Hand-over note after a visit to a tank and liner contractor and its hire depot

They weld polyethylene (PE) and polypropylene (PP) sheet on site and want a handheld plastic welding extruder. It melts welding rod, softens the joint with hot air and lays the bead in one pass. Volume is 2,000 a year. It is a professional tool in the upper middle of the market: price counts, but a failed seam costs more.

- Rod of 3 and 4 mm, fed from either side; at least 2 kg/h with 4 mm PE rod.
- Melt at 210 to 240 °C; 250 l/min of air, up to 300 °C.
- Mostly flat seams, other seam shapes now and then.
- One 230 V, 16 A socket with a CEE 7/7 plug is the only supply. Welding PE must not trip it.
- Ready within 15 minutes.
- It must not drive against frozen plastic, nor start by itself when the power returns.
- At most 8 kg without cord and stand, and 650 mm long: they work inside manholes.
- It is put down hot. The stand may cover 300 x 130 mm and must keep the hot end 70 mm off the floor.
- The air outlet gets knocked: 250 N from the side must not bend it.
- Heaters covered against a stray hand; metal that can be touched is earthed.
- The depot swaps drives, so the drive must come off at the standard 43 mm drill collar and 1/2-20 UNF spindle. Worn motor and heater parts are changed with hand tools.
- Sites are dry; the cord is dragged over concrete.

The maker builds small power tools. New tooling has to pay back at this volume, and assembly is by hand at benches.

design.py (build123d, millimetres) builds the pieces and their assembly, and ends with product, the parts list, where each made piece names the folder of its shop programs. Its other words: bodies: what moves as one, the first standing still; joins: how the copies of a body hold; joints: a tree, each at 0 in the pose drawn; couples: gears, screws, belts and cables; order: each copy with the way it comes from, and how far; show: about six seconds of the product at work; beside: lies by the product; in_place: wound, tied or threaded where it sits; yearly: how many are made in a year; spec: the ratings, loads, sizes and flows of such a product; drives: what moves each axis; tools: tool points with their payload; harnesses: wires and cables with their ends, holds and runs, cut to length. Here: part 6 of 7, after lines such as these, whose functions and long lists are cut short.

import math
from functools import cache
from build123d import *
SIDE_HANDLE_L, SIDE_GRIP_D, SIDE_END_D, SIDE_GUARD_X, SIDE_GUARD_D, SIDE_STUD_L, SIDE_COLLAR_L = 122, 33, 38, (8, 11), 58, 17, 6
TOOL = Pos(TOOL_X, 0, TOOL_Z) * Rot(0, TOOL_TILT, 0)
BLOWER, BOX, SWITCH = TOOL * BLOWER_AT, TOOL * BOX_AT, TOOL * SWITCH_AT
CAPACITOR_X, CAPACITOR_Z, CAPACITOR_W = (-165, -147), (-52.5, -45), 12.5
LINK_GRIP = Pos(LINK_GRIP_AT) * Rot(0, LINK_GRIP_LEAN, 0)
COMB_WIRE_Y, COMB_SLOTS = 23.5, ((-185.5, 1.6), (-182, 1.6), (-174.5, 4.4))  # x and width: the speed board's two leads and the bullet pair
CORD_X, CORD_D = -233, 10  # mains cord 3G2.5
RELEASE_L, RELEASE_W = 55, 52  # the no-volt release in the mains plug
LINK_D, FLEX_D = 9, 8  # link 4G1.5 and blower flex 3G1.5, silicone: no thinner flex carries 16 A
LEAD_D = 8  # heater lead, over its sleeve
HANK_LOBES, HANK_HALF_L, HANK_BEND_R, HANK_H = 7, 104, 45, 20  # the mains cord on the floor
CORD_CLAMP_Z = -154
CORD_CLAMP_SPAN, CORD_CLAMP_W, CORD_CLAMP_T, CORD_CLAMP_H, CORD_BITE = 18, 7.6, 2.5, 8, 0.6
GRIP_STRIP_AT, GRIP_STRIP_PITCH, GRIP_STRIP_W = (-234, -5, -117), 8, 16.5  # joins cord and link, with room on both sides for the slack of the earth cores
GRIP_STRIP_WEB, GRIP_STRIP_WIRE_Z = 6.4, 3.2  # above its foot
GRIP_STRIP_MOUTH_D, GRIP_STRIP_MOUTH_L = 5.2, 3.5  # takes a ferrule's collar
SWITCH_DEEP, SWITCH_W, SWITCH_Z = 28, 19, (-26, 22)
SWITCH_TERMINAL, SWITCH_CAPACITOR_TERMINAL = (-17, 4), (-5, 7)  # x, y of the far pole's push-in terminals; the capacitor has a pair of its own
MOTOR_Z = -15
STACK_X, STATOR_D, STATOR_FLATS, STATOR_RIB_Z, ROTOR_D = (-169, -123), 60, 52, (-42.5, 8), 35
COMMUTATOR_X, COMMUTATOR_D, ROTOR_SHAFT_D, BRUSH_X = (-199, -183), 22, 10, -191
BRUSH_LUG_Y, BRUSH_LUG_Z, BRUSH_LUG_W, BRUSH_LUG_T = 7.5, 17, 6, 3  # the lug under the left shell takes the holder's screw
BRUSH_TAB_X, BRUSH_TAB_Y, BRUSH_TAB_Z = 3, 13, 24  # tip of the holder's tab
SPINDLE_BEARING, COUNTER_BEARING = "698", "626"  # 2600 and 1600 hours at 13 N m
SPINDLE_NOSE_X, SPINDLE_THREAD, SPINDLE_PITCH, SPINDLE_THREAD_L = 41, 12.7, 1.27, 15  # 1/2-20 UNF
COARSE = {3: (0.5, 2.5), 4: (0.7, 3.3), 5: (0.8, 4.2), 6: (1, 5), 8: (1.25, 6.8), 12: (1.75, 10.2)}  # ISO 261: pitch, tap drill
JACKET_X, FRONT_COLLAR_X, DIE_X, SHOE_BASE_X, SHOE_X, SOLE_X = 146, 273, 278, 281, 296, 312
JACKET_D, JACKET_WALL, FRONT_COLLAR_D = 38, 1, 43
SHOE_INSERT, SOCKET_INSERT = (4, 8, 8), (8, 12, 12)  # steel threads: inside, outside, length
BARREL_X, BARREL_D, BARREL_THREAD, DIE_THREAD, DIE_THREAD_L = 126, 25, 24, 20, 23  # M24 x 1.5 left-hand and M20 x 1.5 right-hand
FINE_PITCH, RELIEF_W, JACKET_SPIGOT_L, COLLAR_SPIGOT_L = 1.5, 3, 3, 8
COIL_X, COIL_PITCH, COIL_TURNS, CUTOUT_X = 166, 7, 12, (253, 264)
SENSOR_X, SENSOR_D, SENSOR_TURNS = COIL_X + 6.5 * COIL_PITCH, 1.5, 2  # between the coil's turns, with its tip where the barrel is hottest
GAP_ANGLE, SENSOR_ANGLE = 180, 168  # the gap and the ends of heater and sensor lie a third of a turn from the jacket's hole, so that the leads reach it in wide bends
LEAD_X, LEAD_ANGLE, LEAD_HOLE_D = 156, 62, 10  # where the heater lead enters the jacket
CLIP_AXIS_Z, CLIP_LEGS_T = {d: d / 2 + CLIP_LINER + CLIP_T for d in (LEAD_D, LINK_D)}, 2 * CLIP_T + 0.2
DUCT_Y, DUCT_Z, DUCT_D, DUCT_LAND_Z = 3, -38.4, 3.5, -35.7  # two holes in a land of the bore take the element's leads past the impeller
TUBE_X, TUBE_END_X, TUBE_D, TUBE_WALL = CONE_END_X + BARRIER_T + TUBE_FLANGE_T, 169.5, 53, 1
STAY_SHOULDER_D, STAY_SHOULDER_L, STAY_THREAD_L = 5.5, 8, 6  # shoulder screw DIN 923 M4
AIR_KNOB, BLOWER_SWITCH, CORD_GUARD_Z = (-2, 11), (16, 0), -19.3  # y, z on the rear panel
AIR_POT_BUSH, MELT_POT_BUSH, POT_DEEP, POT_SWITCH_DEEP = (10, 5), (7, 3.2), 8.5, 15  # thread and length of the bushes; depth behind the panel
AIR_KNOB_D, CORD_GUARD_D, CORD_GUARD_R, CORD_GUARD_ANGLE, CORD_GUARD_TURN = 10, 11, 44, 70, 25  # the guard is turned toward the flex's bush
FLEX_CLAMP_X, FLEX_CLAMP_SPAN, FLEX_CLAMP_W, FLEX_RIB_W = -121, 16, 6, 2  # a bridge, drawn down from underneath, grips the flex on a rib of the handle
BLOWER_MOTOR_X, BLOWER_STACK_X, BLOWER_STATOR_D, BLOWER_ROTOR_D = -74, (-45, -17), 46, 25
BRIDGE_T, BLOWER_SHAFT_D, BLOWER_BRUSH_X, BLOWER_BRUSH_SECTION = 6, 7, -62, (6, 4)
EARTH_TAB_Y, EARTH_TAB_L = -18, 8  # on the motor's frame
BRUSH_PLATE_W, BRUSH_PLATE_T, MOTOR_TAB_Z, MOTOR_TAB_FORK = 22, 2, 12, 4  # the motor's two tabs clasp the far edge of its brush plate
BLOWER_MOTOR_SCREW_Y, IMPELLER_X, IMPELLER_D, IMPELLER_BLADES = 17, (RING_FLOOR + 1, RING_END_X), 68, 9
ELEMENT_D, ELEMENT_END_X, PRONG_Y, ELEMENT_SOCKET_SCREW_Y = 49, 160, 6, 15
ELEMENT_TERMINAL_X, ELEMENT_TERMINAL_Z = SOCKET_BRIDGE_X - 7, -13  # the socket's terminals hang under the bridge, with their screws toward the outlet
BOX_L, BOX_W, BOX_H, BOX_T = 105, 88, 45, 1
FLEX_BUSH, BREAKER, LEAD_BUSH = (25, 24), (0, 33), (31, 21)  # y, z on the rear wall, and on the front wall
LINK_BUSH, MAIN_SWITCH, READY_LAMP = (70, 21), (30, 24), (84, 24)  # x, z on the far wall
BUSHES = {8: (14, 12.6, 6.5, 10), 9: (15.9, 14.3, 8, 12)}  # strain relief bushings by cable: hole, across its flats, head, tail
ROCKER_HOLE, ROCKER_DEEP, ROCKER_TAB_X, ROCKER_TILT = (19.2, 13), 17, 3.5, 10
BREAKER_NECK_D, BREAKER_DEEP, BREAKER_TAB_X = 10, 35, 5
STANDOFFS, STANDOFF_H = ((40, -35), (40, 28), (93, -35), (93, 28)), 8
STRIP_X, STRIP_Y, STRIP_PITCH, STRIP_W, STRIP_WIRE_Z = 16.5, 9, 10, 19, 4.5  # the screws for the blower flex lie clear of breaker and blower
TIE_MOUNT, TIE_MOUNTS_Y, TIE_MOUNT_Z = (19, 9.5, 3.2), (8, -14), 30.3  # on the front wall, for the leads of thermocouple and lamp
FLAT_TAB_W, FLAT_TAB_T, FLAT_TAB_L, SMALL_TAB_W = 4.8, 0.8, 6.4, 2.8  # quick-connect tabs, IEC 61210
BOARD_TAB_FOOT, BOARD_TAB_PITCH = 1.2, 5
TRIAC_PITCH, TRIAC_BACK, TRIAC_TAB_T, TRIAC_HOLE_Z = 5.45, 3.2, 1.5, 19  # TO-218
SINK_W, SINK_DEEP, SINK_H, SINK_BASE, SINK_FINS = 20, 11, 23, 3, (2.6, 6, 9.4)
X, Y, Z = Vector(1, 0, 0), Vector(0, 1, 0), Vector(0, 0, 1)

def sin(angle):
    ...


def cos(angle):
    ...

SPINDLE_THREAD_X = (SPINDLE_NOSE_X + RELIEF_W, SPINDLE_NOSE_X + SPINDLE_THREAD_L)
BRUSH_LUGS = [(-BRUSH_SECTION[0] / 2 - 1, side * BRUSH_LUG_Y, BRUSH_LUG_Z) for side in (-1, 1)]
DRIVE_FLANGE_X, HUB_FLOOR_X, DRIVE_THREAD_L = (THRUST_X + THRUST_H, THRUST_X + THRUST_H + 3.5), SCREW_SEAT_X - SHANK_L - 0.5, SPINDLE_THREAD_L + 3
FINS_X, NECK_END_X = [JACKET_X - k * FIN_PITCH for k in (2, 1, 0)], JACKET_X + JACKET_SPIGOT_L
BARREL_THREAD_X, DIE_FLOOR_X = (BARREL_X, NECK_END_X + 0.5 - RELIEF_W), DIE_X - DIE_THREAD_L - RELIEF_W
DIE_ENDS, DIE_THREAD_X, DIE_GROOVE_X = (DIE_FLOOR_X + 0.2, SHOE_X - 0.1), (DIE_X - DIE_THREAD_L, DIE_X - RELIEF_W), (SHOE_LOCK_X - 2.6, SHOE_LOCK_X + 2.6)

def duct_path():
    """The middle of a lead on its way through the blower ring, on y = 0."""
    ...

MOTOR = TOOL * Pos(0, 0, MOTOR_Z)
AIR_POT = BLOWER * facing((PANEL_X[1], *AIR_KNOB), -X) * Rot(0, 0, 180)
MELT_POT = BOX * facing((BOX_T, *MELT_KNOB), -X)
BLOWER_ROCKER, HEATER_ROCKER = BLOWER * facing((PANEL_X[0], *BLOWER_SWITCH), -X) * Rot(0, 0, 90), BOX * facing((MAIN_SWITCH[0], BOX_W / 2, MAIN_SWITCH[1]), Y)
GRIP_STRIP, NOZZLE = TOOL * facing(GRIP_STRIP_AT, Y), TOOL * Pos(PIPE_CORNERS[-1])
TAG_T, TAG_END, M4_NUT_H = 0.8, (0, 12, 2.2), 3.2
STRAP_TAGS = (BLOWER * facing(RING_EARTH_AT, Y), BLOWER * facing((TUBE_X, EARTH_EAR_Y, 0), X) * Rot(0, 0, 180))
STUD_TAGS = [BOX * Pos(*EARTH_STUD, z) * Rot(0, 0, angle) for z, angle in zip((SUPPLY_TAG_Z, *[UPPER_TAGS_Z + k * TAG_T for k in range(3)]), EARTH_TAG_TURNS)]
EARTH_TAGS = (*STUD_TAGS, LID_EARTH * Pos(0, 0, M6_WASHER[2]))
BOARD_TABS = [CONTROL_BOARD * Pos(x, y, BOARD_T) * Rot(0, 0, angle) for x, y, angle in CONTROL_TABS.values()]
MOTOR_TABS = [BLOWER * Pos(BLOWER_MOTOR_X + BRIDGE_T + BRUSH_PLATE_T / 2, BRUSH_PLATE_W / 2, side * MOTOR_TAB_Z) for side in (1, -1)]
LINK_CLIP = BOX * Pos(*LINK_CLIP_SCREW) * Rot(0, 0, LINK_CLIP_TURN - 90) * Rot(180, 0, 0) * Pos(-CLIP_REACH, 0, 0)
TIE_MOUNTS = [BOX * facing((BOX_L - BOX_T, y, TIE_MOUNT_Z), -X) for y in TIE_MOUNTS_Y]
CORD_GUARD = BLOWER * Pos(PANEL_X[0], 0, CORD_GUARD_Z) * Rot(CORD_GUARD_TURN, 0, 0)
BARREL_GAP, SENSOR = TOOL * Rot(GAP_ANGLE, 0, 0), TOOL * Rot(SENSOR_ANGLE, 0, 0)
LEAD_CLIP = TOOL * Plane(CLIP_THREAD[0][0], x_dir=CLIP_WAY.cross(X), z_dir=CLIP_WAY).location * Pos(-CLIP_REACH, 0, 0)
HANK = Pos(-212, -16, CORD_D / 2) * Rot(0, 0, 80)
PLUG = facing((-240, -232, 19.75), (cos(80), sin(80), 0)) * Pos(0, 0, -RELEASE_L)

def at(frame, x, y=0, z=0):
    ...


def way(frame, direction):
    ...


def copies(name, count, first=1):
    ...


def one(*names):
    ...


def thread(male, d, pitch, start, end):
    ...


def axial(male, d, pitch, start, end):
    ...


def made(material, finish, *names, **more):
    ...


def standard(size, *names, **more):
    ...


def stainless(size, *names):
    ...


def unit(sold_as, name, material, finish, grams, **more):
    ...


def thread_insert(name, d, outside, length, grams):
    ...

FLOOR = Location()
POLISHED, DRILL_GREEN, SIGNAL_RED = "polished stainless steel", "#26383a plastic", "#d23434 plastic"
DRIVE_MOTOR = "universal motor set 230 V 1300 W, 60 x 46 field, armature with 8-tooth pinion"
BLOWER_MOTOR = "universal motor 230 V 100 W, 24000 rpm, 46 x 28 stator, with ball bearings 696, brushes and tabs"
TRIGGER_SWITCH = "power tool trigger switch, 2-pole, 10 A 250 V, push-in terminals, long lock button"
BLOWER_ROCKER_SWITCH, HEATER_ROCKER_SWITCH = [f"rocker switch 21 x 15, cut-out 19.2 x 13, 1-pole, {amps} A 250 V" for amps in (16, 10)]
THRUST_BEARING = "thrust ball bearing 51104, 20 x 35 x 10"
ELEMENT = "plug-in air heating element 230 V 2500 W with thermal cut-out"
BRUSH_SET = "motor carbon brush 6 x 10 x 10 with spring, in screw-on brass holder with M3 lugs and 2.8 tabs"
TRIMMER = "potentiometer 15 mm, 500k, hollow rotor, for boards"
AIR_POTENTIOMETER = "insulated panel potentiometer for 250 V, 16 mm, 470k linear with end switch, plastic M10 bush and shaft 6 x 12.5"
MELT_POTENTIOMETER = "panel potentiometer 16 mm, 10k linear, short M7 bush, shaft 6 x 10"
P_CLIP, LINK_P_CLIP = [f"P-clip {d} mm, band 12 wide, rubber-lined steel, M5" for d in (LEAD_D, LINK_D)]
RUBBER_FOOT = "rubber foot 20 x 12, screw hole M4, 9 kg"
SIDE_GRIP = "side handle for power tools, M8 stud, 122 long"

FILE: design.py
MAINS_PLUG = "European mains plug CEE 7/7, 16 A, with no-volt release, 3 m cord 3 x 2.5 mm2"
LEAD = Vector(0, cos(LEAD_ANGLE), sin(LEAD_ANGLE))


def end_on(copy, by, frame, spot, out, row=None, **more):
    """A terminal at a spot of the frame; the wire leaves along out."""
    return {"on": one(copy)[0], "by": by, "at": at(frame, *spot), "out": way(frame, out), **({"row": way(frame, row)} if row else {}), **more}


def on_board(board, reference, **more):
    return {"board": one(board)[0], "ref": reference, **more}


def flag(copy, width, frame, middle, blade, out, **more):
    """An insulated flag receptacle on the tab that has this middle."""
    return end_on(copy, f"flag {width}", frame, Vector(middle) + out * FLAG_REACH, out, blade, **more)


def ring(stud, tag, place, **more):
    return end_on(stud, "ring M4", place, TAG_END, Y, Z, drawn=tag, **more)


def station(frame, spot, along, **more):
    """A hold, a breakout or the end of a sheath."""
    return {"at": at(frame, *spot), "along": way(frame, along), **more}


def run(frame, *steps, **more):
    """Ends and holds by name, the free length from each to the next, and the points in the frame along which the fitter leads it."""
    return {"via": [at(frame, *step) if isinstance(step, (tuple, Vector)) else step for step in steps], **more}


def dressed(frame, *steps, **more):
    """Wires bent by hand; the points are the corners that the bends round off."""
    return run(frame, *steps, dressed=True, **more)


def sheathed(kind, d, start, end, cores):
    return {"kind": kind, "d": d, "from": start, "to": end, "cores": [[net, str(k + 1), str(k + 1), colour, amps] for k, (net, colour, amps) in enumerate(cores)]}


def tails(sheath, size, cores, *ends):
    """The cores from the end of their sheath to their terminals."""
    return [[net, f"{sheath}.{k + 1}", end if "." in end else end + ".1", f"{size} {colour}", amps] for k, ((net, colour, amps), end) in enumerate(zip(cores, ends))]


def grip_terminal(side, pole):
    """On the cord's side of the strip (1) or on the link's (-1)."""
    return end_on("Grip terminal strip", "ferrule", GRIP_STRIP, (pole * GRIP_STRIP_PITCH, side * (GRIP_STRIP_W / 2 - GRIP_STRIP_MOUTH_L), GRIP_STRIP_WIRE_Z), Y * side)


def trigger_terminal(top, side, spot=SWITCH_TERMINAL, by="ferrule"):
    return end_on("Trigger switch", by, SWITCH, (spot[0], side * spot[1], SWITCH_Z[top]), Z if top else -Z)


def box_terminal(side, pole, **more):
    """On the supply's side of the strip (-1) or on the blower's (1)."""
    return end_on("Terminal strip", "ferrule", BOX, (STRIP_X + pole * STRIP_PITCH, STRIP_Y + side * STRIP_W / 2, BOX_T + STRIP_WIRE_Z), Y * side, **more)


def rocker_flag(switch, place, side, out, **more):
    return flag(switch, FLAT_TAB_W, place, (side * ROCKER_TAB_X, 0, 3 - ROCKER_DEEP), Z, out, **more)


def breaker_spade(side):
    return end_on("Circuit breaker", "spade 6.3", BOX, (BREAKER_DEEP, BREAKER[0] + side * BREAKER_TAB_X, BREAKER[1]), X, Z, after="Breaker nut-1")


def board_spade(k):
    return end_on(f"Board tab-{k}", f"spade {FLAT_TAB_W}", BOARD_TABS[k - 1], (0, 0, BOARD_TAB_FOOT + FLAT_TAB_L - 0.5), Z, X, **LINK_IN)


def stud_ring(k):
    return ring("Earth screw", f"Earth tag-{k}", STUD_TAGS[k - 1], after=f"Earth tag-{k}")


def hank():
    """The mains cord on the floor, in figures of eight, lap upon lap."""
    lobe = ((0, 0), (HANK_HALF_L, -HANK_BEND_R), (HANK_HALF_L + HANK_BEND_R, 0), (HANK_HALF_L, HANK_BEND_R))
    spots = [(x * (-1) ** k, y) for k in range(HANK_LOBES) for x, y in lobe] + [lobe[0]]
    return [at(HANK, x, y, HANK_H * (1 - (k + 1) / len(spots))) for k, (x, y) in enumerate(spots)]


def along_guard(angle):
    return CORD_GUARD * Pos(-2, 0, -CORD_GUARD_R) * Rot(0, -angle, 0) * Pos(0, 0, CORD_GUARD_R)


def in_gap(x, angle):
    """A lane in the lagging's gap, close under the jacket."""
    return x, LANE_R * cos(GAP_ANGLE - angle), LANE_R * sin(GAP_ANGLE - angle)


def through_duct(side):
    path = duct_path()
    return [path @ (k / 10) + Y * side * DUCT_Y for k in range(11)]


SUPPLY_AMPS, DRIVE_AMPS, HEATER_AMPS, ELEMENT_AMPS, FAN_AMPS = 16, 5.7, 3.5, 9.5, 0.4
BOARD_AMPS, BLOWER_AMPS = DRIVE_AMPS + HEATER_AMPS, ELEMENT_AMPS + FAN_AMPS
SHEATH_PROUD = 2.5  # beyond a clamp
FLAG_REACH = 2.25  # from a tab's middle to the side of its receptacle
EARTH_CORE = ("PE", "green-yellow", 0)
CORD_CORES = (("MAINS", "brown", SUPPLY_AMPS), ("NEUTRAL", "blue", SUPPLY_AMPS), EARTH_CORE)
LINK_CORES = (("MAINS", "brown", SUPPLY_AMPS), ("NEUTRAL", "blue", SUPPLY_AMPS), EARTH_CORE, ("DRIVE", "black", DRIVE_AMPS))
FLEX_CORES = (("SUPPLY", "brown", BLOWER_AMPS), ("NEUTRAL", "blue", BLOWER_AMPS), EARTH_CORE)
SENSOR_CORES = (("TC_N", "white", 0), ("TC_P", "black", 0))  # type J, IEC 60584-3
LINK_IN, LEAD_IN, FLEX_IN = [{"after": step} for step in ("Link bush-1", "Cord bush-2", "Cord bush-1")]
LANE_R = JACKET_D / 2 - JACKET_WALL - 1.1  # the leads lie against the jacket, away from the coil
COIL_R = 0.83 * STATOR_D / 2  # where the field's leads leave its coils
COMB = [(x, -COMB_WIRE_Y, MOTOR_Z) for x, _ in COMB_SLOTS]
MOTOR_POLES = ((1, "upper", 1), (2, "lower", -1))

HARNESSES = [
    # Drill: all is laid in the open near shell, before brush ring and armature go in.
    # The cord is an H07RN-F set with a moulded CEE 7/7 plug, 3 m. Its earth core loops round the other two, so that it lets go last
    {"name": "Mains cord", "after": "Cord sleeve-1",
     "ends": {"plug": end_on("Mains plug", "mould", PLUG, (0, 0, RELEASE_L + 62), Z), "sheath": station(TOOL, (CORD_X, 0, CORD_CLAMP_Z + CORD_CLAMP_W / 2 + SHEATH_PROUD), Z, by="strip"),
              "earth": grip_terminal(1, -1), "live": grip_terminal(1, 0), "neutral": grip_terminal(1, 1)},
     "holds": {"clamp": station(TOOL, (CORD_X, 0, CORD_CLAMP_Z), Z, by="Cord clamp-1")},
     "runs": [run(FLOOR, "sheath", 5.5, "clamp", 2950, (-257, -2, 72), *hank(), "plug"),
              dressed(TOOL, "sheath", 21, "live"),
              dressed(TOOL, "sheath", 23, (-229.5, -1, -137), "neutral"),
              dressed(TOOL, "sheath", 69, (-230, -8.5, -137.5), (-223, -7.5, -129), (-220.5, 3, -126.5), (-227.5, 10.5, -131), (-236.5, 5.5, -137), "earth")],
     "cables": [sheathed("3x2.5 rubber cable", CORD_D, "plug", "sheath", CORD_CORES)],
     "wires": tails("sheath", "2.5 mm2", CORD_CORES, "live", "neutral", "earth")},
    # The link carries the supply to the box and the freed live back to the trigger. Its box end hangs loose until the box is on the tool.
    # At each end a twin ferrule takes the neutral core and a short jumper, and the earth core has the most slack
    {"name": "Link", "after": "Cord clamp screw-2",
     "ends": {"grip sheath": station(SWITCH, (-33.5, -2, -8), Z, by="strip"),
              "grip earth": grip_terminal(-1, -1), "grip live": grip_terminal(-1, 0), "grip neutral": grip_terminal(-1, 1),
              "trigger live": trigger_terminal(0, -1), "trigger neutral": trigger_terminal(0, 1),
              "box sheath": station(BOX, (LINK_BUSH[0], BOX_W / 2 - BUSHES[LINK_D][3] - 1, LINK_BUSH[1]), Y, by="strip"),
              "breaker": breaker_spade(1), "box neutral": box_terminal(-1, 0, **LINK_IN), "stud": stud_ring(1),
              "board neutral": board_spade(1), "board drive": board_spade(2)},
     "holds": {"ribs": station(TOOL * LINK_GRIP, (0, 0, 0), Z, by="Right shell-1"),
               "clip": station(LINK_CLIP, (0, 0, CLIP_AXIS_Z[LINK_D]), Y, by="Link clip liner-1", after="Link clip nut-1"),
               "bush": station(BOX, (LINK_BUSH[0], BOX_W / 2 - 2, LINK_BUSH[1]), Y, by="Link bush-1", **LINK_IN),
               "fork": station(BOX, (61, -1, 35), (-0.2, -1, 0))},
     "runs": [run(TOOL, "grip sheath", 73, (-222, -1, -40), (-215, 0, -18), "ribs", 146, (-201, 0, 25), (-178, 5, 34), (-149, 16, 35), (-113, 27, 35), "clip"),
              run(BOX, "clip", 122, (27, 70, -3), (58, 74, 13), "bush", 11, "box sheath"),
              dressed(TOOL, "grip sheath", 72, (-233, -2, -66), (-249, -2, -82), (-232, 14, -87), (-227, 5, -99), "grip earth"),
              dressed(TOOL, "grip sheath", 45, (-233, -3, -73), (-237, -1, -90), "grip live"),
              dressed(TOOL, "grip sheath", 47, (-233, -1, -69), (-236, 2, -82), "grip neutral"),
              dressed(TOOL, "grip sheath", 50, (-245.5, -5, -90), "trigger live"),
              dressed(TOOL, "grip neutral", 19, "trigger neutral"),
              dressed(BOX, "box sheath", 48, (56, 23, 31), (59, 15, 41), "board drive"),
              dressed(BOX, "box sheath", 37, (69, 22, 26), (65, 13, 32), "fork"),
              dressed(BOX, "board neutral", 32, (61, 3, 35), "fork"),
              dressed(BOX, "box sheath", 41, (62, 22, 28), "breaker"),
              dressed(BOX, "fork", 67, (53, -10, 30), (35, -11, 31), "box neutral"),
              dressed(BOX, "fork", 84, (28, -14, 40), (8, -15, 19), "stud")],
     "cables": [sheathed("4x1.5 silicone cable", LINK_D, "grip sheath", "box sheath", LINK_CORES)],
     "wires": [*tails("grip sheath", "1.5 mm2 silicone", LINK_CORES, "grip live", "grip neutral", "grip earth", "trigger live"),
               *tails("box sheath", "1.5 mm2 silicone", LINK_CORES, "breaker", "box neutral", "stud", "board drive"),
               ["NEUTRAL", "grip neutral.1", "trigger neutral.1", "1.5 mm2 PTFE blue", DRIVE_AMPS],
               ["NEUTRAL", "box neutral.1", "board neutral.1", "1.5 mm2 PTFE blue", HEATER_AMPS]]},
    {"name": "Capacitor leads", "after": "Suppression capacitor-1",
     "ends": {**{name: end_on("Suppression capacitor", "lead", TOOL, (CAPACITOR_X[0], side * 4, CAPACITOR_Z[1] - 1.5), -X) for name, side in (("near", -1), ("far", 1))},
              **{name: trigger_terminal(1, side, SWITCH_CAPACITOR_TERMINAL, "spring") for name, side in (("live", -1), ("neutral", 1))}},
     "runs": [dressed(TOOL, "near", 30, (-169.5, -4.5, -45.5), "live"),
              dressed(TOOL, "far", 31, (-171.5, 5, -42.5), "neutral")],
     "wires": [["LIVE", "near.1", "live.1", "0.5 mm2 PTFE white", 0.01], ["RETURN", "far.1", "neutral.1", "0.5 mm2 PTFE white", 0.01]]},
    # Soldered in on the bench. Both are pressed into the comb; the top cover comes away with them, at the trigger switch and at the bullet pair
    {"name": "Speed board leads", "after": "@top cover",
     "ends": {"trigger": trigger_terminal(1, -1), **{name: on_board("Speed board", pad, out=way(TOOL, -Z), after="Speed board-1") for name, pad in (("in", "J1"), ("out", "J2"))},
              "bullet": end_on("Right shell", "bullet", TOOL, COMB[2], -Z, mates="Field leads.bullet")},
     "holds": {"rear slot": station(TOOL, COMB[0], Z, by="Right shell-1"), "front slot": station(TOOL, COMB[1], Z, by="Right shell-1")},
     "runs": [dressed(TOOL, "trigger", 45, (-200, -22.5, -35.5), "rear slot"),
              dressed(TOOL, "rear slot", 53, (-169.5, -24.5, 11.5), "in"),
              dressed(TOOL, "out", 47, (-172.5, -27.5, 9.5), "front slot"),
              dressed(TOOL, "front slot", 28, (-184, -21, -33), "bullet")],
     "wires": [["LIVE", "trigger.1", "in.1", "0.75 mm2 PTFE brown", DRIVE_AMPS], ["MOTOR", "out.1", "bullet.1", "0.75 mm2 PTFE black", DRIVE_AMPS]]},
    {"name": "Field leads", "after": "Trigger switch-1",
     "ends": {"upper coil": end_on("Motor coil-1", "lead", MOTOR, (STACK_X[0] - 5, -0.6 * COIL_R, 0.8 * COIL_R), (0, -0.8, 0.6)),
              "bullet": end_on("Right shell", "bullet", TOOL, COMB[2], Z, mates="Speed board leads.bullet", after="@top cover"),
              "lower coil": end_on("Motor coil-2", "lead", MOTOR, (STACK_X[0] - 6, -0.6 * COIL_R, -0.8 * COIL_R), (-1, -0.3, -0.7)), "trigger": trigger_terminal(1, 1)},
     "runs": [dressed(TOOL, "upper coil", 13, (-174, -22, 4), "bullet"),
              dressed(TOOL, "lower coil", 54, (-203, -21, -32), "trigger")],
     "wires": [["MOTOR", "bullet.1", "upper coil.1", "0.75 mm2 PTFE black", DRIVE_AMPS], ["RETURN", "lower coil.1", "trigger.1", "0.75 mm2 PTFE blue", DRIVE_AMPS]]},
    # On the far side, where the flags pull off for a change of brushes
    *[{"name": f"Brush lead, {pole}", "after": "Brush screw-2",
       "ends": {"coil": end_on(f"Motor coil-{k}", "lead", MOTOR, (STACK_X[0] - 4, 18, side * 10), (-0.4, 0.9, 0)),
                "brush": flag(f"Brush holder-{k}", SMALL_TAB_W, MOTOR, (BRUSH_X + BRUSH_TAB_X, BRUSH_TAB_Y - 3, side * BRUSH_TAB_Z), Y, X)},
       "runs": [dressed(MOTOR, "coil", 34, (-172, 26, side * 23), "brush")],
       "wires": [[f"BRUSH_{k}", "coil.1", "brush.1", "0.75 mm2 PTFE black", DRIVE_AMPS]]} for k, pole, side in MOTOR_POLES],
    # Control box: mains wires keep to the far side and the middle, and the knob's and the lamp's are sleeved. A twin ferrule joins the two feeds in the strip
    {"name": "Box feed", "after": "Heater switch-1",
     "ends": {"breaker": breaker_spade(-1), "strip": box_terminal(-1, 1), "switch": end_on("Heater switch", "spade 4.8", HEATER_ROCKER, (ROCKER_TAB_X, 0, -ROCKER_DEEP), -Z, Y)},
     "runs": [dressed(BOX, "breaker", 90, (56, 7, 40), (42, 9, 44), (33, -17, 33), "strip"),
              dressed(BOX, "strip", 46, (35, -14, 17), "switch")],
     "wires": [["SUPPLY", "breaker.1", "strip.1", "1.5 mm2 silicone brown", SUPPLY_AMPS], ["SUPPLY", "strip.1", "switch.1", "1.5 mm2 silicone brown", BOARD_AMPS]]},
    {"name": "Board feed", "after": "Heater switch-1",
     "ends": {"switch": rocker_flag("Heater switch", HEATER_ROCKER, -1, -Y), "board": on_board("Control board", "J1")},
     "runs": [dressed(BOX, "switch", 40, (35, 28, 38), "board")],
     "wires": [["LIVE", "switch.1", "board.1", "1 mm2 silicone brown", BOARD_AMPS]]},
    {"name": "Melt potentiometer lead", "after": "Control board screw-4",
     "ends": {"tags": end_on("Melt potentiometer", "solder", MELT_POT, (0, -16, -2), -Z, X, pitch=5), "board": on_board("Control board", "J6")},
     "runs": [dressed(BOX, "tags", 46, (28, -29, 36), "board", cover="sleeve")],
     "wires": [[net, f"tags.{k + 1}", f"board.{k + 1}", f"0.22 mm2 PTFE 600 V {colour}", 0.001] for k, (net, colour) in enumerate((("LOW", "grey"), ("SET", "white"), ("HIGH", "red")))]},
    {"name": "Lamp lead", "after": "Control board screw-4",
     "ends": {"lamp": end_on("Ready lamp", "solder", BOX, (READY_LAMP[0], BOX_W / 2 - 5, READY_LAMP[1]), (0.6, -0.4, 0.7), X, pitch=2.5), "board": on_board("Control board", "J7")},
     "holds": {"tie": station(TIE_MOUNTS[0], (0, 0, TIE_MOUNT[2] + 1.5), X, tie="Tie mount-1")},
     "runs": [dressed(BOX, "lamp", 38, (99, 21, 33), "tie", cover="sleeve"),
              dressed(BOX, "tie", 44, (88, -9, 37), "board", cover="sleeve")],
     "wires": [["COIL", "lamp.1", "board.1", "0.22 mm2 PTFE 600 V grey", 0.005], ["LAMP", "lamp.2", "board.2", "0.22 mm2 PTFE 600 V red", 0.005]]},
    {"name": "Strip earth", "after": "Earth tag-2",
     "ends": {"stud": stud_ring(2), "strip": box_terminal(-1, -1)},
     "runs": [dressed(BOX, "stud", 23, (10, -13, 9), "strip")],
     "wires": [["PE", "stud.1", "strip.1", "1.5 mm2 PTFE green-yellow"]]},
    # Long enough to lay the lid beside the box
    {"name": "Lid earth", "after": "Earth tag-4",
     "ends": {"stud": stud_ring(4), "lid": ring("Lid stud", "Earth tag-5", EARTH_TAGS[-1])},
     "runs": [dressed(BOX, "stud", 135, (3, -41, 25), (104, -38, 22), "lid")],
     "wires": [["PE", "stud.1", "lid.1", "1.5 mm2 PTFE green-yellow"]]},
    # Nickel wire in glass braid, 450 C, and a screened type J pair in one silicone-glass sleeve; the screen is earthed through the sensor's sheath.
    # The lead is threaded through the jacket's hole before the jacket slides on, and gets its housing and its ring afterwards
    {"name": "Heater lead", "after": "Barrel lagging-1",
     "ends": {"heater live": end_on("Barrel heater", "lead", BARREL_GAP, (COIL_X + 1, 14.4, 3), (1, 0.8, 0)),
              "heater neutral": end_on("Barrel heater", "lead", BARREL_GAP, (COIL_X - 2.1, 13.7, 1.3), (-1, 0.1, 0)),
              "heater earth": end_on("Barrel heater", "lead", BARREL_GAP, (COIL_X - 2.1, 13.2, 3.8), (-1, 0.1, 0)),
              "cut-out in": end_on("Barrel cut-out", "weld", BARREL_GAP, (CUTOUT_X[0], 16, -1.5), -X),
              "cut-out out": end_on("Barrel cut-out", "weld", BARREL_GAP, (CUTOUT_X[0], 16, 1.5), -X),
              "jacket": end_on("Jacket", "weld", TOOL, (LEAD_X - 3, JACKET_D / 2 - JACKET_WALL - 0.3, 0), (0, -0.5, 1)),
              "sensor": end_on("Barrel sensor", "lead", SENSOR, (SENSOR_X, BARREL_D / 2 + SENSOR_D, 0), (-0.5, 1, 0)),
              "barrel sheath": station(TOOL, X * LEAD_X + LEAD * (JACKET_D / 2 - JACKET_WALL), LEAD, by="strip"),
              "box sheath": station(BOX, (BOX_L - BUSHES[LEAD_D][3], *LEAD_BUSH), X, by="strip"),
              "plug": on_board("Control board", "J4", fitted_in_place=True, **LEAD_IN), "block": on_board("Control board", "J5", by="spring", **LEAD_IN),
              "stud": {**stud_ring(3), "fitted_in_place": True}},
     "holds": {"grommet": station(TOOL, X * LEAD_X + LEAD * (JACKET_D / 2 + 1), LEAD, by="Lead grommet-1", after="Lead grommet-1"),
               "clip": station(LEAD_CLIP, (0, 0, CLIP_AXIS_Z[LEAD_D]), Y, by="Lead clip liner-1", after="Clip screw-1"),
               "bush": station(BOX, (BOX_L - 2, *LEAD_BUSH), X, by="Cord bush-2", **LEAD_IN),
               "tie": station(TIE_MOUNTS[1], (0, 0, TIE_MOUNT[2] + 2.8), X, tie="Tie mount-2", **LEAD_IN)},
     "runs": [run(TOOL, "barrel sheath", 2, "grommet", 76, (140, 18, 36), "clip", 84, "bush", 8, "box sheath", cover="sleeve"),
              dressed(TOOL, "barrel sheath", 43, (150, 1.5, 11.5), (150.5, -5, 13.5), (152.5, -15.5, 4), "heater neutral"),
              dressed(TOOL, "barrel sheath", 42, (153, 2, 11.5), (155, -6.5, 12.5), (152, -13, 1.5), "heater earth"),
              dressed(TOOL, "barrel sheath", 127, (150.5, -6, 18), in_gap(158.5, 2), in_gap(220, 2), in_gap(246, 4), "cut-out in"),
              dressed(TOOL, "barrel sheath", 81, (155.5, 3.5, 14), (157.5, -8.5, 14.5), in_gap(161.5, 12), in_gap(207, 12), "sensor"),
              dressed(TOOL, "barrel sheath", 20, (152, 11, 6.5), "jacket"),
              dressed(TOOL, "cut-out out", 85, in_gap(246, -9), in_gap(171.5, -9), "heater live"),
              dressed(BOX, "box sheath", 45, (77, 40.5, 30), (75.5, 34, 38), "plug"),
              dressed(BOX, "box sheath", 83, (88, 39, 23), (91, 41, 31), (101, 36, 34), (99, 2, 22), "tie"),
              dressed(BOX, "tie", 28, (98, -27, 33), (97, -30, 30), "block", cover="twisted"),
              dressed(BOX, "tie", 81, (37, -22, 28), "stud")],
     "cables": [sheathed("2x0.14 screened glass-braided thermocouple cable", 2.5, "barrel sheath", "box sheath", SENSOR_CORES)],
     "wires": [*[["PE", "stud.1", end + ".1", "1 mm2 glass-braided green-yellow"] for end in ("heater earth", "jacket")],
               ["HEATER", "plug.3", "cut-out in.1", "0.75 mm2 glass-braided black", HEATER_AMPS], ["NEUTRAL", "plug.1", "heater neutral.1", "0.75 mm2 glass-braided blue", HEATER_AMPS],
               ["CUT_OUT", "cut-out out.1", "heater live.1", "0.75 mm2 glass-braided black", HEATER_AMPS],
               *tails("barrel sheath", "0.14 mm2 glass-braided thermocouple", SENSOR_CORES, "sensor.1", "sensor.2"), *tails("box sheath", "0.14 mm2 glass-braided thermocouple", SENSOR_CORES, "block.1", "block.2")]},
    # Blower: the board is wired in front of the handle, and the slack that this takes folds into the room behind it
    {"name": "Blower flex", "after": "Cord guard-1",
     "ends": {"blower sheath": station(BLOWER, (FLEX_CLAMP_X + FLEX_CLAMP_W / 2 + SHEATH_PROUD, 0, CORD_GUARD_Z), X, by="strip"),
              "switch": rocker_flag("Blower switch", BLOWER_ROCKER, 1, Y), "board": on_board("Blower board", "J2", out=way(BLOWER, -X)),
              "frame": flag("Blower motor", 6.3, BLOWER, (BLOWER_MOTOR_X - EARTH_TAB_L / 2, EARTH_TAB_Y, 0), X, Z),
              "box sheath": station(BOX, (BUSHES[FLEX_D][3] + 1, *FLEX_BUSH), X, by="strip"),
              "earth": box_terminal(1, -1, **FLEX_IN), "neutral": box_terminal(1, 0, **FLEX_IN), "live": box_terminal(1, 1, **FLEX_IN)},
     "holds": {"clamp": station(BLOWER, (FLEX_CLAMP_X, 0, CORD_GUARD_Z), X, by="Flex clamp-1", after="Blower board screw-2"),
               "guard": station(along_guard(CORD_GUARD_ANGLE - 5), (0, 0, 0), X, by="Cord guard-1"), "bush": station(BOX, (2, *FLEX_BUSH), X, by="Cord bush-1", **FLEX_IN)},
     "runs": [run(FLOOR, "blower sheath", 5, "clamp", 61, along_guard(CORD_GUARD_ANGLE / 2).position, "guard", 58, "bush", 9, "box sheath"),
              dressed(BOX, "box sheath", 32, (20, 33, 13), "live"),
              dressed(BOX, "box sheath", 67, (19, 35, 38), (6, 43, 31), "neutral"),
              dressed(BOX, "box sheath", 85, (27, 34, 38), (1, 43, 41), "earth"),
              dressed(BLOWER, "blower sheath", 80, (-108, -21, 3), (-126, -23, -10), (-117, 0, -11), "switch"),
              dressed(BLOWER, "blower sheath", 71, (-108, 27, -17), (-106, 13, 7), "board"),
              dressed(BLOWER, "blower sheath", 128, (-103, 32, -1), (-109, 1, 20), (-113, -23, 11), "frame")],
     "cables": [sheathed("3x1.5 silicone cable", FLEX_D, "box sheath", "blower sheath", FLEX_CORES)],
     "wires": [*tails("box sheath", "1.5 mm2 silicone", FLEX_CORES, "live", "neutral", "earth"), *tails("blower sheath", "1.5 mm2 silicone", FLEX_CORES, "switch", "board", "frame")]},
    {"name": "Blower switch lead", "after": "Blower board-1",
     "ends": {"switch": rocker_flag("Blower switch", BLOWER_ROCKER, -1, Y), "board": on_board("Blower board", "J1", out=way(BLOWER, -X))},
     "runs": [dressed(BLOWER, "switch", 64, (-106, 6, -19), (-115, 27, 2), "board")],
     "wires": [["LIVE", "switch.1", "board.1", "1.5 mm2 PTFE brown", BLOWER_AMPS]]},
    {"name": "Air potentiometer lead", "after": "Air potentiometer-1",
     "ends": {"wiper": end_on("Air potentiometer", "solder", AIR_POT, (0, -16, -2), -Z), "switch in": end_on("Air potentiometer", "solder", AIR_POT, (-3, -9, 1.25 - POT_SWITCH_DEEP), -Y),
              "track": end_on("Air potentiometer", "solder", AIR_POT, (5, -16, -2), -Z), "switch out": end_on("Air potentiometer", "solder", AIR_POT, (3, -9, 1.25 - POT_SWITCH_DEEP), -Y),
              "board": on_board("Blower board", "RV1", out=way(BLOWER, -X))},
     "holds": {"fork": station(BLOWER, (-114, -8, -9), -Y)},
     "runs": [dressed(BLOWER, "fork", 125, (-103, -22, -6), (-103, -25, 0), (-124, -19, 17), (-126, 3, 25), (-122, 8, 23), (-110, 6, -5), "board", cover="twisted"),
              dressed(BLOWER, "wiper", 15, "fork"),
              dressed(BLOWER, "switch in", 15, "fork"),
              dressed(BLOWER, "track", 14, "switch out")],
     "wires": [["TRACK", "board.1", "switch in.1", "0.25 mm2 PTFE 600 V red", 0.001], ["TRACK_END", "switch out.1", "track.1", "0.25 mm2 PTFE 600 V red", 0.001],
               ["TIMING", "wiper.1", "board.2", "0.25 mm2 PTFE 600 V white", 0.001]]},
    # Long enough to push the flags on before the motor enters the handle
    {"name": "Blower motor leads", "after": "Blower board-1",
     "ends": {"live": on_board("Blower board", "J5"), "neutral": on_board("Blower board", "J6"),
              **{pole: flag(f"Blower motor tab-{k}", FLAT_TAB_W, MOTOR_TABS[k - 1], (0, FLAT_TAB_L - 3, 0), Y, -X) for k, pole, _ in MOTOR_POLES}},
     "runs": [dressed(BLOWER, "live", 115, (-79, 35, -4), (-85, -32, -28), "upper"),
              dressed(BLOWER, "neutral", 115, (-84, 33, 32), (-89, -22, -31), "lower")],
     "wires": [["LIVE", "live.1", "upper.1", "0.75 mm2 PTFE brown", FAN_AMPS], ["NEUTRAL", "neutral.1", "lower.1", "0.75 mm2 PTFE blue", FAN_AMPS]]},

    *[{"name": f"Blower field leads, {pole}", "after": "Blower motor-1",
       "ends": {"tab": end_on(f"Blower motor tab-{k}", "solder", MOTOR_TABS[k - 1], (FLAT_TAB_W / 2, -MOTOR_TAB_FORK / 2, 0), X),
                "start": end_on(f"Blower coil-{k}", "lead", BLOWER, (BLOWER_STACK_X[0] - 6.5, 9, side * 15), -X),
                "finish": end_on(f"Blower coil-{k}", "lead", BLOWER, (BLOWER_STACK_X[0] - 6.5, -9, side * 15), -X),
                "brush": end_on(f"Blower brush holder-{k}", "solder", BLOWER, (BLOWER_BRUSH_X, -3, side * 19), -Y)},
       "runs": [dressed(BLOWER, "tab", 13, "start"), dressed(BLOWER, "finish", 14, "brush")],
       "wires": [[("LIVE", "NEUTRAL")[k - 1], "tab.1", "start.1", "0.5 mm2 PTFE black", FAN_AMPS], [f"FAN_BRUSH_{k}", "finish.1", "brush.1", "0.5 mm2 PTFE black", FAN_AMPS]]} for k, pole, side in MOTOR_POLES],
    # They pass plate and ring in sleeving, and are screwed to the socket through the fan housing's outlet
    {"name": "Element leads", "after": "Blower board-1",
     "ends": {"board live": on_board("Blower board", "J3"), "board neutral": on_board("Blower board", "J4"),
              **{name: end_on("Element socket", "screw", BLOWER, (ELEMENT_TERMINAL_X, side * PRONG_Y, ELEMENT_TERMINAL_Z), -Z, after="@fan housing") for name, side in (("live", -1), ("neutral", 1))}},
     "runs": [dressed(BLOWER, "board live", 181, (-85, -9, -8), (-70, -6, -23), (-55, -5.5, -24), *through_duct(-1), (40, -4, -33), (47, -4, -26), "live"),
              dressed(BLOWER, "board neutral", 169, (-70, 6, -23), (-55, 5.5, -24), *through_duct(1), (40, 4, -33), (47, 4, -26), "neutral")],
     "wires": [["ELEMENT", "board live.1", "live.1", "1.5 mm2 FEP white", ELEMENT_AMPS], ["NEUTRAL", "board neutral.1", "neutral.1", "1.5 mm2 FEP blue", ELEMENT_AMPS]]},
    {"name": "Earth strap", "after": "Strap tag-2",
     "ends": {"ring": ring("Blower ring", "Strap tag-1", STRAP_TAGS[0]), "tube": ring("Tube flange", "Strap tag-2", STRAP_TAGS[1])},
     "runs": [dressed(BLOWER, "ring", 74, (20, 43, -20), (TUBE_X - 8, 39, -20), "tube")],
     "wires": [["PE", "ring.1", "tube.1", "1.5 mm2 PTFE green-yellow"]]},
]

product = {
    "name": "Handheld plastic welding extruder",
    "yearly": 2000,
    "pieces": {
        **made("stainless steel 304", POLISHED, "Stand base", "Rear post", "Front post", "Cradle", "Post cap", "Rest pin", "Jacket", "Front collar",
               "Saddle", "Holder plate", "Tube flange", "Heater tube", "Heater nose", "Heater guard", "Air pipe"),
        **made("stainless steel 304", "stainless steel", "Box chassis"),
        **made("PA6-GF30 V0", DRILL_GREEN, "Right shell", "Left shell"),
        **made("TPE", "#28282b rubber", "Right grip pad", "Left grip pad"),
        **made("PA6-GF30 V0", "#38383c plastic", "Top cover"),
        **made("PA6-GF30 V0", SIGNAL_RED, "Fan band", "Brush ring", "Reverse slider", "Speed dial"),
        **made("PA6-GF30", "#d8d2b8 plastic", "Impeller"),
        **made("PA6-GF30 V0", "black plastic", "Motor fan", "Cord clamp"),
        **made("rubber", "#d23434 rubber", "Cord sleeve"),
        **made("aluminium A380", "#b9bbc0 paint", "Gear case"),
        **made("aluminium 6061-T6", "aluminium", "Bearing plate"),
        **made("aluminium 6061-T6", "#7d8794 anodised", "Shoe base"),
        **made("aluminium 6061-T6", "polished aluminium", "Clamp housing", "Thrust housing", "Blower ring", "Feed housing"),
        **made("case-hardening steel 16MnCr5", "steel", "Spindle wheel", "Countershaft", "Counter wheel"),
        **made("case-hardening steel 16MnCr5", "steel", "Spindle", threads=[axial(True, SPINDLE_THREAD, SPINDLE_PITCH, *SPINDLE_THREAD_X)]),
        **made("alloy steel 42CrMo4", "steel", "Drive shaft", threads=[axial(False, SPINDLE_THREAD, SPINDLE_PITCH, SPINDLE_NOSE_X, SPINDLE_NOSE_X + DRIVE_THREAD_L)]),
        **made("nitriding steel 31CrMoV9", "steel", "Screw"),
        **made("nitriding steel 31CrMoV9", "grey steel", "Barrel",  # its rear thread is left-hand, as is its mate in the neck
               threads=[axial(True, BARREL_THREAD, FINE_PITCH, *BARREL_THREAD_X), axial(False, DIE_THREAD, FINE_PITCH, DIE_X, DIE_X - DIE_THREAD_L)]),
        **made("tool steel O1", "steel", "Feed sleeve", "Blade"),
        **made("steel C45", "blackened steel", "Finned neck", threads=[axial(False, BARREL_THREAD, FINE_PITCH, NECK_END_X, BARREL_X + RELIEF_W)]),
        **made("brass C360", "nickel", "Die", threads=[axial(True, DIE_THREAD, FINE_PITCH, *DIE_THREAD_X)]),
        **made("PTFE", "white plastic", "Shoe"),
        **made("PC-ABS V0", "#009a6c plastic", "Blower handle"),
        **made("PPS-GF40", "black plastic", "Fan housing"),
        **made("mica sheet", "#cfe0b4 plastic", "Heat barrier"),
        **made("mica sheet", "#c9a97c plastic", "Mica sleeve"),
        **made("ABS", "#b01e24 plastic", "Air knob"),
        **made("ABS", "black plastic", "Melt knob"),
        **made("steel DC01", "#0a5a24 paint", "Box tray", "Box lid"),
        **made("FR4", "green plastic", "Speed board", "Blower board", "Control board"),
        **made("felt", "#d9d2bf fabric", "Gear felt"),
        **made("stainless steel 304", POLISHED, "Air elbow", "Nozzle half"),
        **made("aluminium 5052-H32", "aluminium", "Speed heat sink"),
        **made("stainless steel 304", POLISHED, "Pipe stay"),
        **made("PA6-GF30 V0", "black plastic", "Flex clamp"),
        **standard("TAPPING 2.2x6.5", "Speed board screw", "Speed sink screw"),
        **standard("TAPPING 2.2x13", "Grip strip screw"),
        **standard("TAPPING 2.2x9.5", "Slider screw", finish="blackened steel"),
        **standard("TAPPING 2.9x6.5", "Lid screw"),
        **standard("TAPPING 2.9x9.5", "Socket screw", "Blower board screw", "Flex clamp screw"),
        **standard("TAPPING 2.9x13", "Handle screw", "Tube screw"),
        **standard("TAPPING 2.9x16", "Cord clamp screw"),
        **standard("TAPPING 3.5x13", "Shell screw"),
        **standard("TAPPING 3.5x25", "Belly screw"),
        **standard("TAPPING 3.9x50", "Case screw"),
        **standard("ISO7045 M3x4", "Speed triac screw"),
        **standard("ISO7045 M3x5", "Control board screw", "Brush screw"),
        **standard("ISO7045 M3x6", "Floor screw", "Triac screw"),
        **standard("ISO7045 M3x8", "Fan housing screw", "Blower motor screw"),
        **standard("ISO7045 M3x20", "Strip screw"),
        **standard("ISO7045 M4x12", "Buffer screw"),
        **standard("ISO7045 M4x20", "Earth screw"),
        **stainless("ISO7045 M4x8", "Strap screw"),
        **stainless("ISO4762 M3x8", "Holder screw"),
        **stainless("ISO4762 M4x6", "Jacket screw"),
        **stainless("ISO4762 M4x14", "Tab screw", "Box screw"),
        **stainless("ISO4762 M4x16", "Plate screw", "Shoe screw"),
        **standard("ISO4762 M4x50", "Tie screw"),
        **stainless("ISO4762 M5x10", "Clip screw"),
        **stainless("ISO4762 M5x12", "Saddle screw", "Link clip screw"),
        **stainless("ISO4762 M5x16", "Neck screw"),
        **stainless("ISO4762 M6x20", "Collar screw"),
        **stainless("ISO4026 M3x8", "Collar set screw"),
        **stainless("ISO4026 M5x12", "Shoe set screw"),
        **stainless("ISO7089 M4", "Tab washer", "Box washer"),
        **stainless("ISO7089 M5", "Neck washer", "Clip washer", "Link clip washer"),
        **standard("ISO7089 M6", "Lid washer"),
        **standard("ORING 40x1.5", "Housing O-ring", material="rubber FKM"),
        **standard("ISO4032 M4", "Earth nut"),
        **stainless("ISO4032 M4", "Strap nut"),
        **standard("ISO10511 M3", "Strip nut"),
        **standard("ISO10511 M4", "Tab nut", "Box nut", "Impeller nut", "Buffer nut"),
        **stainless("ISO7040 M5", "Link clip nut"),
        **standard("ISO2338 3x12", "Plate dowel"),
        **standard("ISO2338 4x32", "Sleeve dowel"),
        **standard("BEARING 6003", "Collar bearing inner", "Collar bearing outer"),
        **standard("BEARING " + SPINDLE_BEARING, "Spindle bearing inner", "Spindle bearing outer"),
        **standard("BEARING " + COUNTER_BEARING, "Counter bearing inner", "Counter bearing outer"),
        **standard("BEARING 607", "Tail bearing inner", "Tail bearing outer"),
        **standard("BEARING 608", "Head bearing inner", "Head bearing outer"),
        **standard("BEARING 6804", "Shaft bearing inner", "Shaft bearing outer"),
        **standard("LED 5", "Ready lamp"),
        **unit(THRUST_BEARING, "Thrust housing washer", "bearing steel 100Cr6", "ground steel", 14.4),
        **unit(THRUST_BEARING, "Thrust balls", "bearing steel 100Cr6", "bright steel", 9.8),
        **unit(THRUST_BEARING, "Thrust shaft washer", "bearing steel 100Cr6", "ground steel", 14.8),
        **unit("parallel key DIN 6885 A 5 x 5 x 10", "Spindle key", "steel C45", "steel", 1.8),
        **unit("parallel key DIN 6885 A 4 x 4 x 14", "Screw key", "steel C45", "steel", 1.7),
        **unit("parallel key DIN 6885 A 2 x 2 x 8", "Counter key", "steel C45", "steel", 0.2),
        **unit("bore circlip DIN 472 35 x 1.5, groove 37 x 1.6", "Collar circlip", "spring steel", "blackened steel", 3.5, flexible=True),
        **unit(DRIVE_MOTOR, "Motor field", "silicon steel", "grey steel", 330),
        **unit(DRIVE_MOTOR, "Motor coil", "copper", "copper", 80),
        **unit(DRIVE_MOTOR, "Armature", "steel", "steel", 280),
        **unit(DRIVE_MOTOR, "Armature winding", "copper", "copper", 150),
        **unit(DRIVE_MOTOR, "Commutator", "copper", "copper", 30),
        **unit(BRUSH_SET, "Brush holder", "brass", "brass", 6, threads=[thread(False, 3, 0.5, lug, Vector(lug) + X * BRUSH_LUG_T) for lug in BRUSH_LUGS]),
        **unit(BRUSH_SET, "Brush", "graphite", "dark grey", 1),
        **unit(BRUSH_SET, "Brush spring", "spring steel", "steel", 0.12),
        **unit(TRIMMER, "Speed trimmer", "PA6", "black plastic", 1),
        **unit(TRIMMER, "Speed trimmer rotor", "PA6", "white plastic", 0.2),
        **unit(TRIGGER_SWITCH, "Trigger switch", "PA6", "black plastic", 27),
        **unit(TRIGGER_SWITCH, "Trigger", "PA6", SIGNAL_RED, 8.2),
        **unit(TRIGGER_SWITCH, "Lock button", "PA6", SIGNAL_RED, 0.8),
        **unit("suppression capacitor X2, 220 nF 275 V, with leads", "Suppression capacitor", "PP", "yellow plastic", 2.5),
        **unit(BLOWER_ROCKER_SWITCH, "Blower switch", "PA6", "black plastic", 3),
        **unit(BLOWER_ROCKER_SWITCH, "Blower rocker", "PA6", "black plastic", 0.8),
        **unit(HEATER_ROCKER_SWITCH, "Heater switch", "PA6", "black plastic", 3),
        **unit(HEATER_ROCKER_SWITCH, "Heater rocker", "PA6", "black plastic", 0.8),
        **unit("thermal circuit breaker 16 A 250 V, push to reset, M10 neck", "Circuit breaker", "PA6", "black plastic", 14,
               threads=[thread(True, BREAKER_NECK_D, 1, (0, 0, 0.5), (0, 0, 4.5))]),
        **unit("panel nut M10 x 1", "Breaker nut", "brass", "nickel", 1.1, threads=[thread(False, BREAKER_NECK_D, 1, (0, 0, 0), (0, 0, 2))]),
        **unit(MAINS_PLUG, "Mains plug", "PVC", "black plastic", 200),
        **unit(MAINS_PLUG, "Plug pin", "brass", "nickel", 3),
        **unit(MAINS_PLUG, "Plug earth contact", "brass", "nickel", 0.5),
        **unit("rotary shaft seal DIN 3760 A 22 x 32 x 7, FKM", "Shaft seal", "rubber FKM", "brown rubber", 5),
        **unit("coil heater 230 V 800 W, 25 x 90, section 2.2 x 4.2, with earth lead", "Barrel heater", "stainless steel 304", "stainless steel", 56),
        **unit("bimetal thermal cut-out, ceramic, opens at 320 C, 250 V 5 A, on a 25 mm band clip", "Barrel cut-out", "stainless steel 304", "stainless steel", 3),
        **unit("glass-fibre felt sleeve, slit, 29 x 3, 550 C", "Barrel lagging", "glass fibre felt", "white fabric", 6),
        **unit("sheathed thermocouple type J, insulated junction, 1.5 x 170, coiled for a 25 mm barrel", "Barrel sensor", "stainless steel 304", "stainless steel", 2.2, flexible=True),
        **unit("welding rod PE, 4 mm", "Welding rod", "HDPE", "black plastic", 0.9, prop=True),
        **unit("welding rod PE, as melt", "Bead", "HDPE", "black plastic", 0.9, prop=True),
        **unit(BLOWER_MOTOR, "Blower motor", "silicon steel", "grey steel", 160,
               threads=[thread(False, 3, 0.5, (0, y, 0), (-6, y, 0)) for y in (-BLOWER_MOTOR_SCREW_Y, BLOWER_MOTOR_SCREW_Y)]),
        **unit(BLOWER_MOTOR, "Blower coil", "copper", "copper", 28),
        **unit(BLOWER_MOTOR, "Blower rotor", "steel", "steel", 88, threads=[axial(True, 4, 0.7, IMPELLER_X[1] - 0.5, IMPELLER_X[1] + 6)]),
        **unit(BLOWER_MOTOR, "Blower rotor winding", "copper", "copper", 50),
        **unit(BLOWER_MOTOR, "Blower commutator", "copper", "copper", 8),
        **unit(BLOWER_MOTOR, "Blower bearing inner", "bearing steel 100Cr6", "ground steel", 1.3),
        **unit(BLOWER_MOTOR, "Blower bearing outer", "bearing steel 100Cr6", "ground steel", 2.7),
        **unit(BLOWER_MOTOR, "Blower brush plate", "phenolic laminate", "brown plastic", 1.6),
        **unit(BLOWER_MOTOR, "Blower motor tab", "brass", "tin", 0.3),
        **unit(BLOWER_MOTOR, "Blower brush holder", "brass", "brass", 2.5),
        **unit(BLOWER_MOTOR, "Blower brush", "graphite", "dark grey", 0.4),
        **unit(BLOWER_MOTOR, "Blower brush spring", "spring steel", "steel", 0.03),
        **unit(ELEMENT, "Element body", "ceramic C410", "#ece6d8 ceramic", 220),
        **unit(ELEMENT, "Element coil", "kanthal FeCrAl", "grey steel", 0.85),
        **unit("ceramic element socket, 2 poles, 16 A, screw terminals with wire guards", "Element socket", "ceramic steatite", "white ceramic", 13),
        **unit(AIR_POTENTIOMETER, "Air potentiometer", "PA6", "black plastic", 4, threads=[thread(True, AIR_POT_BUSH[0], 0.75, (0, 0, 1), (0, 0, AIR_POT_BUSH[1]))]),
        **unit(AIR_POTENTIOMETER, "Air potentiometer shaft", "PA6", "black plastic", 0.5),
        **unit("plastic panel nut M10 x 0.75", "Air potentiometer nut", "PA6", "black plastic", 0.1, threads=[thread(False, AIR_POT_BUSH[0], 0.75, (0, 0, 0), (0, 0, 2))]),
        **unit(MELT_POTENTIOMETER, "Melt potentiometer", "zinc steel", "zinc steel", 6, threads=[thread(True, 7, 0.75, (0, 0, 0.5), (0, 0, 3.2))]),
        **unit(MELT_POTENTIOMETER, "Melt potentiometer shaft", "aluminium", "aluminium", 1.2),
        **unit("triac BTA26-600B, 25 A 600 V, TO-218 with insulated tab", "Triac", "copper", "black plastic", 4.5),
        **unit("triac BTA26-600B, 25 A 600 V, TO-218 with insulated tab, legs formed at 90 degrees", "Speed triac", "copper", "black plastic", 4.5),
        **unit("finned heat sink 20 x 11 x 23 for TO-218, M3, with solder pins", "Heat sink", "aluminium", "aluminium", 7,
               threads=[thread(False, 3, 0.5, (0, TRIAC_BACK, TRIAC_HOLE_Z), (0, TRIAC_BACK + SINK_BASE, TRIAC_HOLE_Z))]),
        **unit("panel nut M7 x 0.75", "Potentiometer nut", "brass", "nickel", 0.8, threads=[thread(False, 7, 0.75, (0, 0, 0), (0, 0, 2))]),
        **unit("hexagon standoff M3 x 8, tapped through", "Standoff", "brass", "nickel", 1.4, threads=[thread(False, 3, 0.5, (0, 0, 0), (0, 0, STANDOFF_H))]),
        **unit("rubber cord guard, for an 11 mm hole and 8 mm cable, 60 long", "Cord guard", "rubber", "black rubber", 4),
        **unit("strain relief bushing, hole 14 x 12.6, round cord 8", "Cord bush", "PA6", "black plastic", 2),
        **unit("strain relief bushing, hole 15.9 x 14.3, round cord 9.2", "Link bush", "PA6", "black plastic", 3.2),
        **unit("silicone grommet, 10 mm hole, 8 mm bore, 1 mm wall", "Lead grommet", "silicone", "black rubber", 0.2),
        **unit("screw connector strip, 3 poles at 10 mm, 450 V, 32 A", "Terminal strip", "PA6", "white plastic", 9),
        **unit("terminal strip, 3 poles, 2.5 mm2, 450 V, 24 A", "Grip terminal strip", "PA6", "white plastic", 6.6),
        **unit("self-adhesive label 63 x 35", "Rating label", "PET", "white plastic", 0.8, flexible=True),
        **unit("self-adhesive label 78 x 44", "Type plate", "PET", "black plastic", 1.3, flexible=True),
        **unit("self-adhesive label 86 x 21", "Blower label", "PET", "white plastic", 0.8, flexible=True),
        **unit(P_CLIP, "Lead clip", "zinc steel", "zinc steel", 4.9),
        **unit(P_CLIP, "Lead clip liner", "rubber", "black rubber", 0.9, flexible=True),
        **unit(LINK_P_CLIP, "Link clip", "zinc steel", "zinc steel", 5.1),
        **unit(LINK_P_CLIP, "Link clip liner", "rubber", "black rubber", 1, flexible=True),
        **unit(RUBBER_FOOT, "Box buffer", "rubber", "black rubber", 3.4),
        **unit(RUBBER_FOOT, "Buffer washer", "zinc steel", "zinc steel", 0.6),
        **unit(SIDE_GRIP, "Side handle", "PA6", "black plastic", 68),
        **unit(SIDE_GRIP, "Side handle stud", "zinc steel", "zinc steel", 15, threads=[axial(True, 8, COARSE[8][0], -SIDE_COLLAR_L, -SIDE_STUD_L)]),
        **thread_insert("Socket insert", *SOCKET_INSERT, 5.4),
        **thread_insert("Shoe insert", *SHOE_INSERT, 2.2),
        **unit("push-on retaining ring for a 4 mm shaft, 9 x 0.25", "Dial ring", "spring steel", "blackened steel", 0.1, flexible=True),
        **unit("spring lock washer M4, DIN 127 B, 4.1 x 7.6 x 0.9", "Earth washer", "zinc steel", "zinc steel", 0.2),
        **unit("ring terminal M4, 1.5 mm2", "Earth tag", "copper", "tin", 0.9),
        **unit("solder-in quick-connect tab 4.8 x 0.8, upright, two pins at 5 mm, 16 A", "Board tab", "brass", "tin", 0.3),
        **unit("self-adhesive cable tie mount 19 x 9.5, acrylic adhesive, 105 C", "Tie mount", "PA6", "white plastic", 0.3),
        **unit("spring lock washer M4, DIN 127 B, 4.1 x 7.6 x 0.9, stainless", "Strap washer", "stainless steel 304", "stainless steel", 0.2),
        **unit("ring terminal M4, 1.5 mm2, nickel-plated, 340 C", "Strap tag", "copper", "nickel", 0.9),
        **unit("weld stud M4 x 8, ISO 13918 PT, steel 4.8, copper plated", "Lid stud", "mild steel S235", "copper plated steel", 0.73, threads=[thread(True, 4, 0.7, (0, 0, 2), (0, 0, 8))]),
        **unit("slotted shoulder screw DIN 923 M4 x 8, shoulder 5.5, stainless", "Stay screw", "stainless steel 304", "stainless steel", 3,
               threads=[thread(True, 4, 0.7, (0, 0, 0), (0, 0, -STAY_THREAD_L))]),
        **unit("silicone-coated glass sleeving, bore 2.5, wall 0.4, 4 kV, 200 C, 50 long", "Lead sleeving", "silicone", "#b5482f rubber", 0.25),
    },
    "bodies": {
        "frame": one("Stand base"),  # with the thrust bearing's balls, which go round at half the screw's speed
        "screw": one("Spindle", "Spindle wheel", "Spindle key", "Collar bearing inner", "Spindle bearing inner", "Drive shaft", "Shaft bearing inner",
                     "Thrust shaft washer", "Screw", "Screw key"),
        "countershaft": one("Countershaft", "Counter wheel", "Counter key", *copies("Counter bearing inner", 2)),
        "armature": one("Armature", "Commutator", "Motor fan", "Tail bearing inner", "Head bearing inner", "Armature winding"),
        "impeller": one("Blower rotor", "Blower rotor winding", "Blower commutator", *copies("Blower bearing inner", 2), "Impeller", "Impeller nut"),
        "blower switch": one("Blower rocker"),
        "heater switch": one("Heater rocker"),
        "trigger": one("Trigger"),
        "lock button": one("Lock button"),
        "speed dial": one("Speed dial", "Dial ring", "Speed trimmer rotor"),
        "air knob": one("Air knob", "Air potentiometer shaft"),
        "melt knob": one("Melt knob", "Melt potentiometer shaft"),
        "shoe": one("Shoe base", "Shoe", *copies("Shoe insert", 2), *copies("Shoe screw", 2), *copies("Shoe set screw", 2)),
        "rod": one("Welding rod"),
        "bead": one("Bead"),
    },
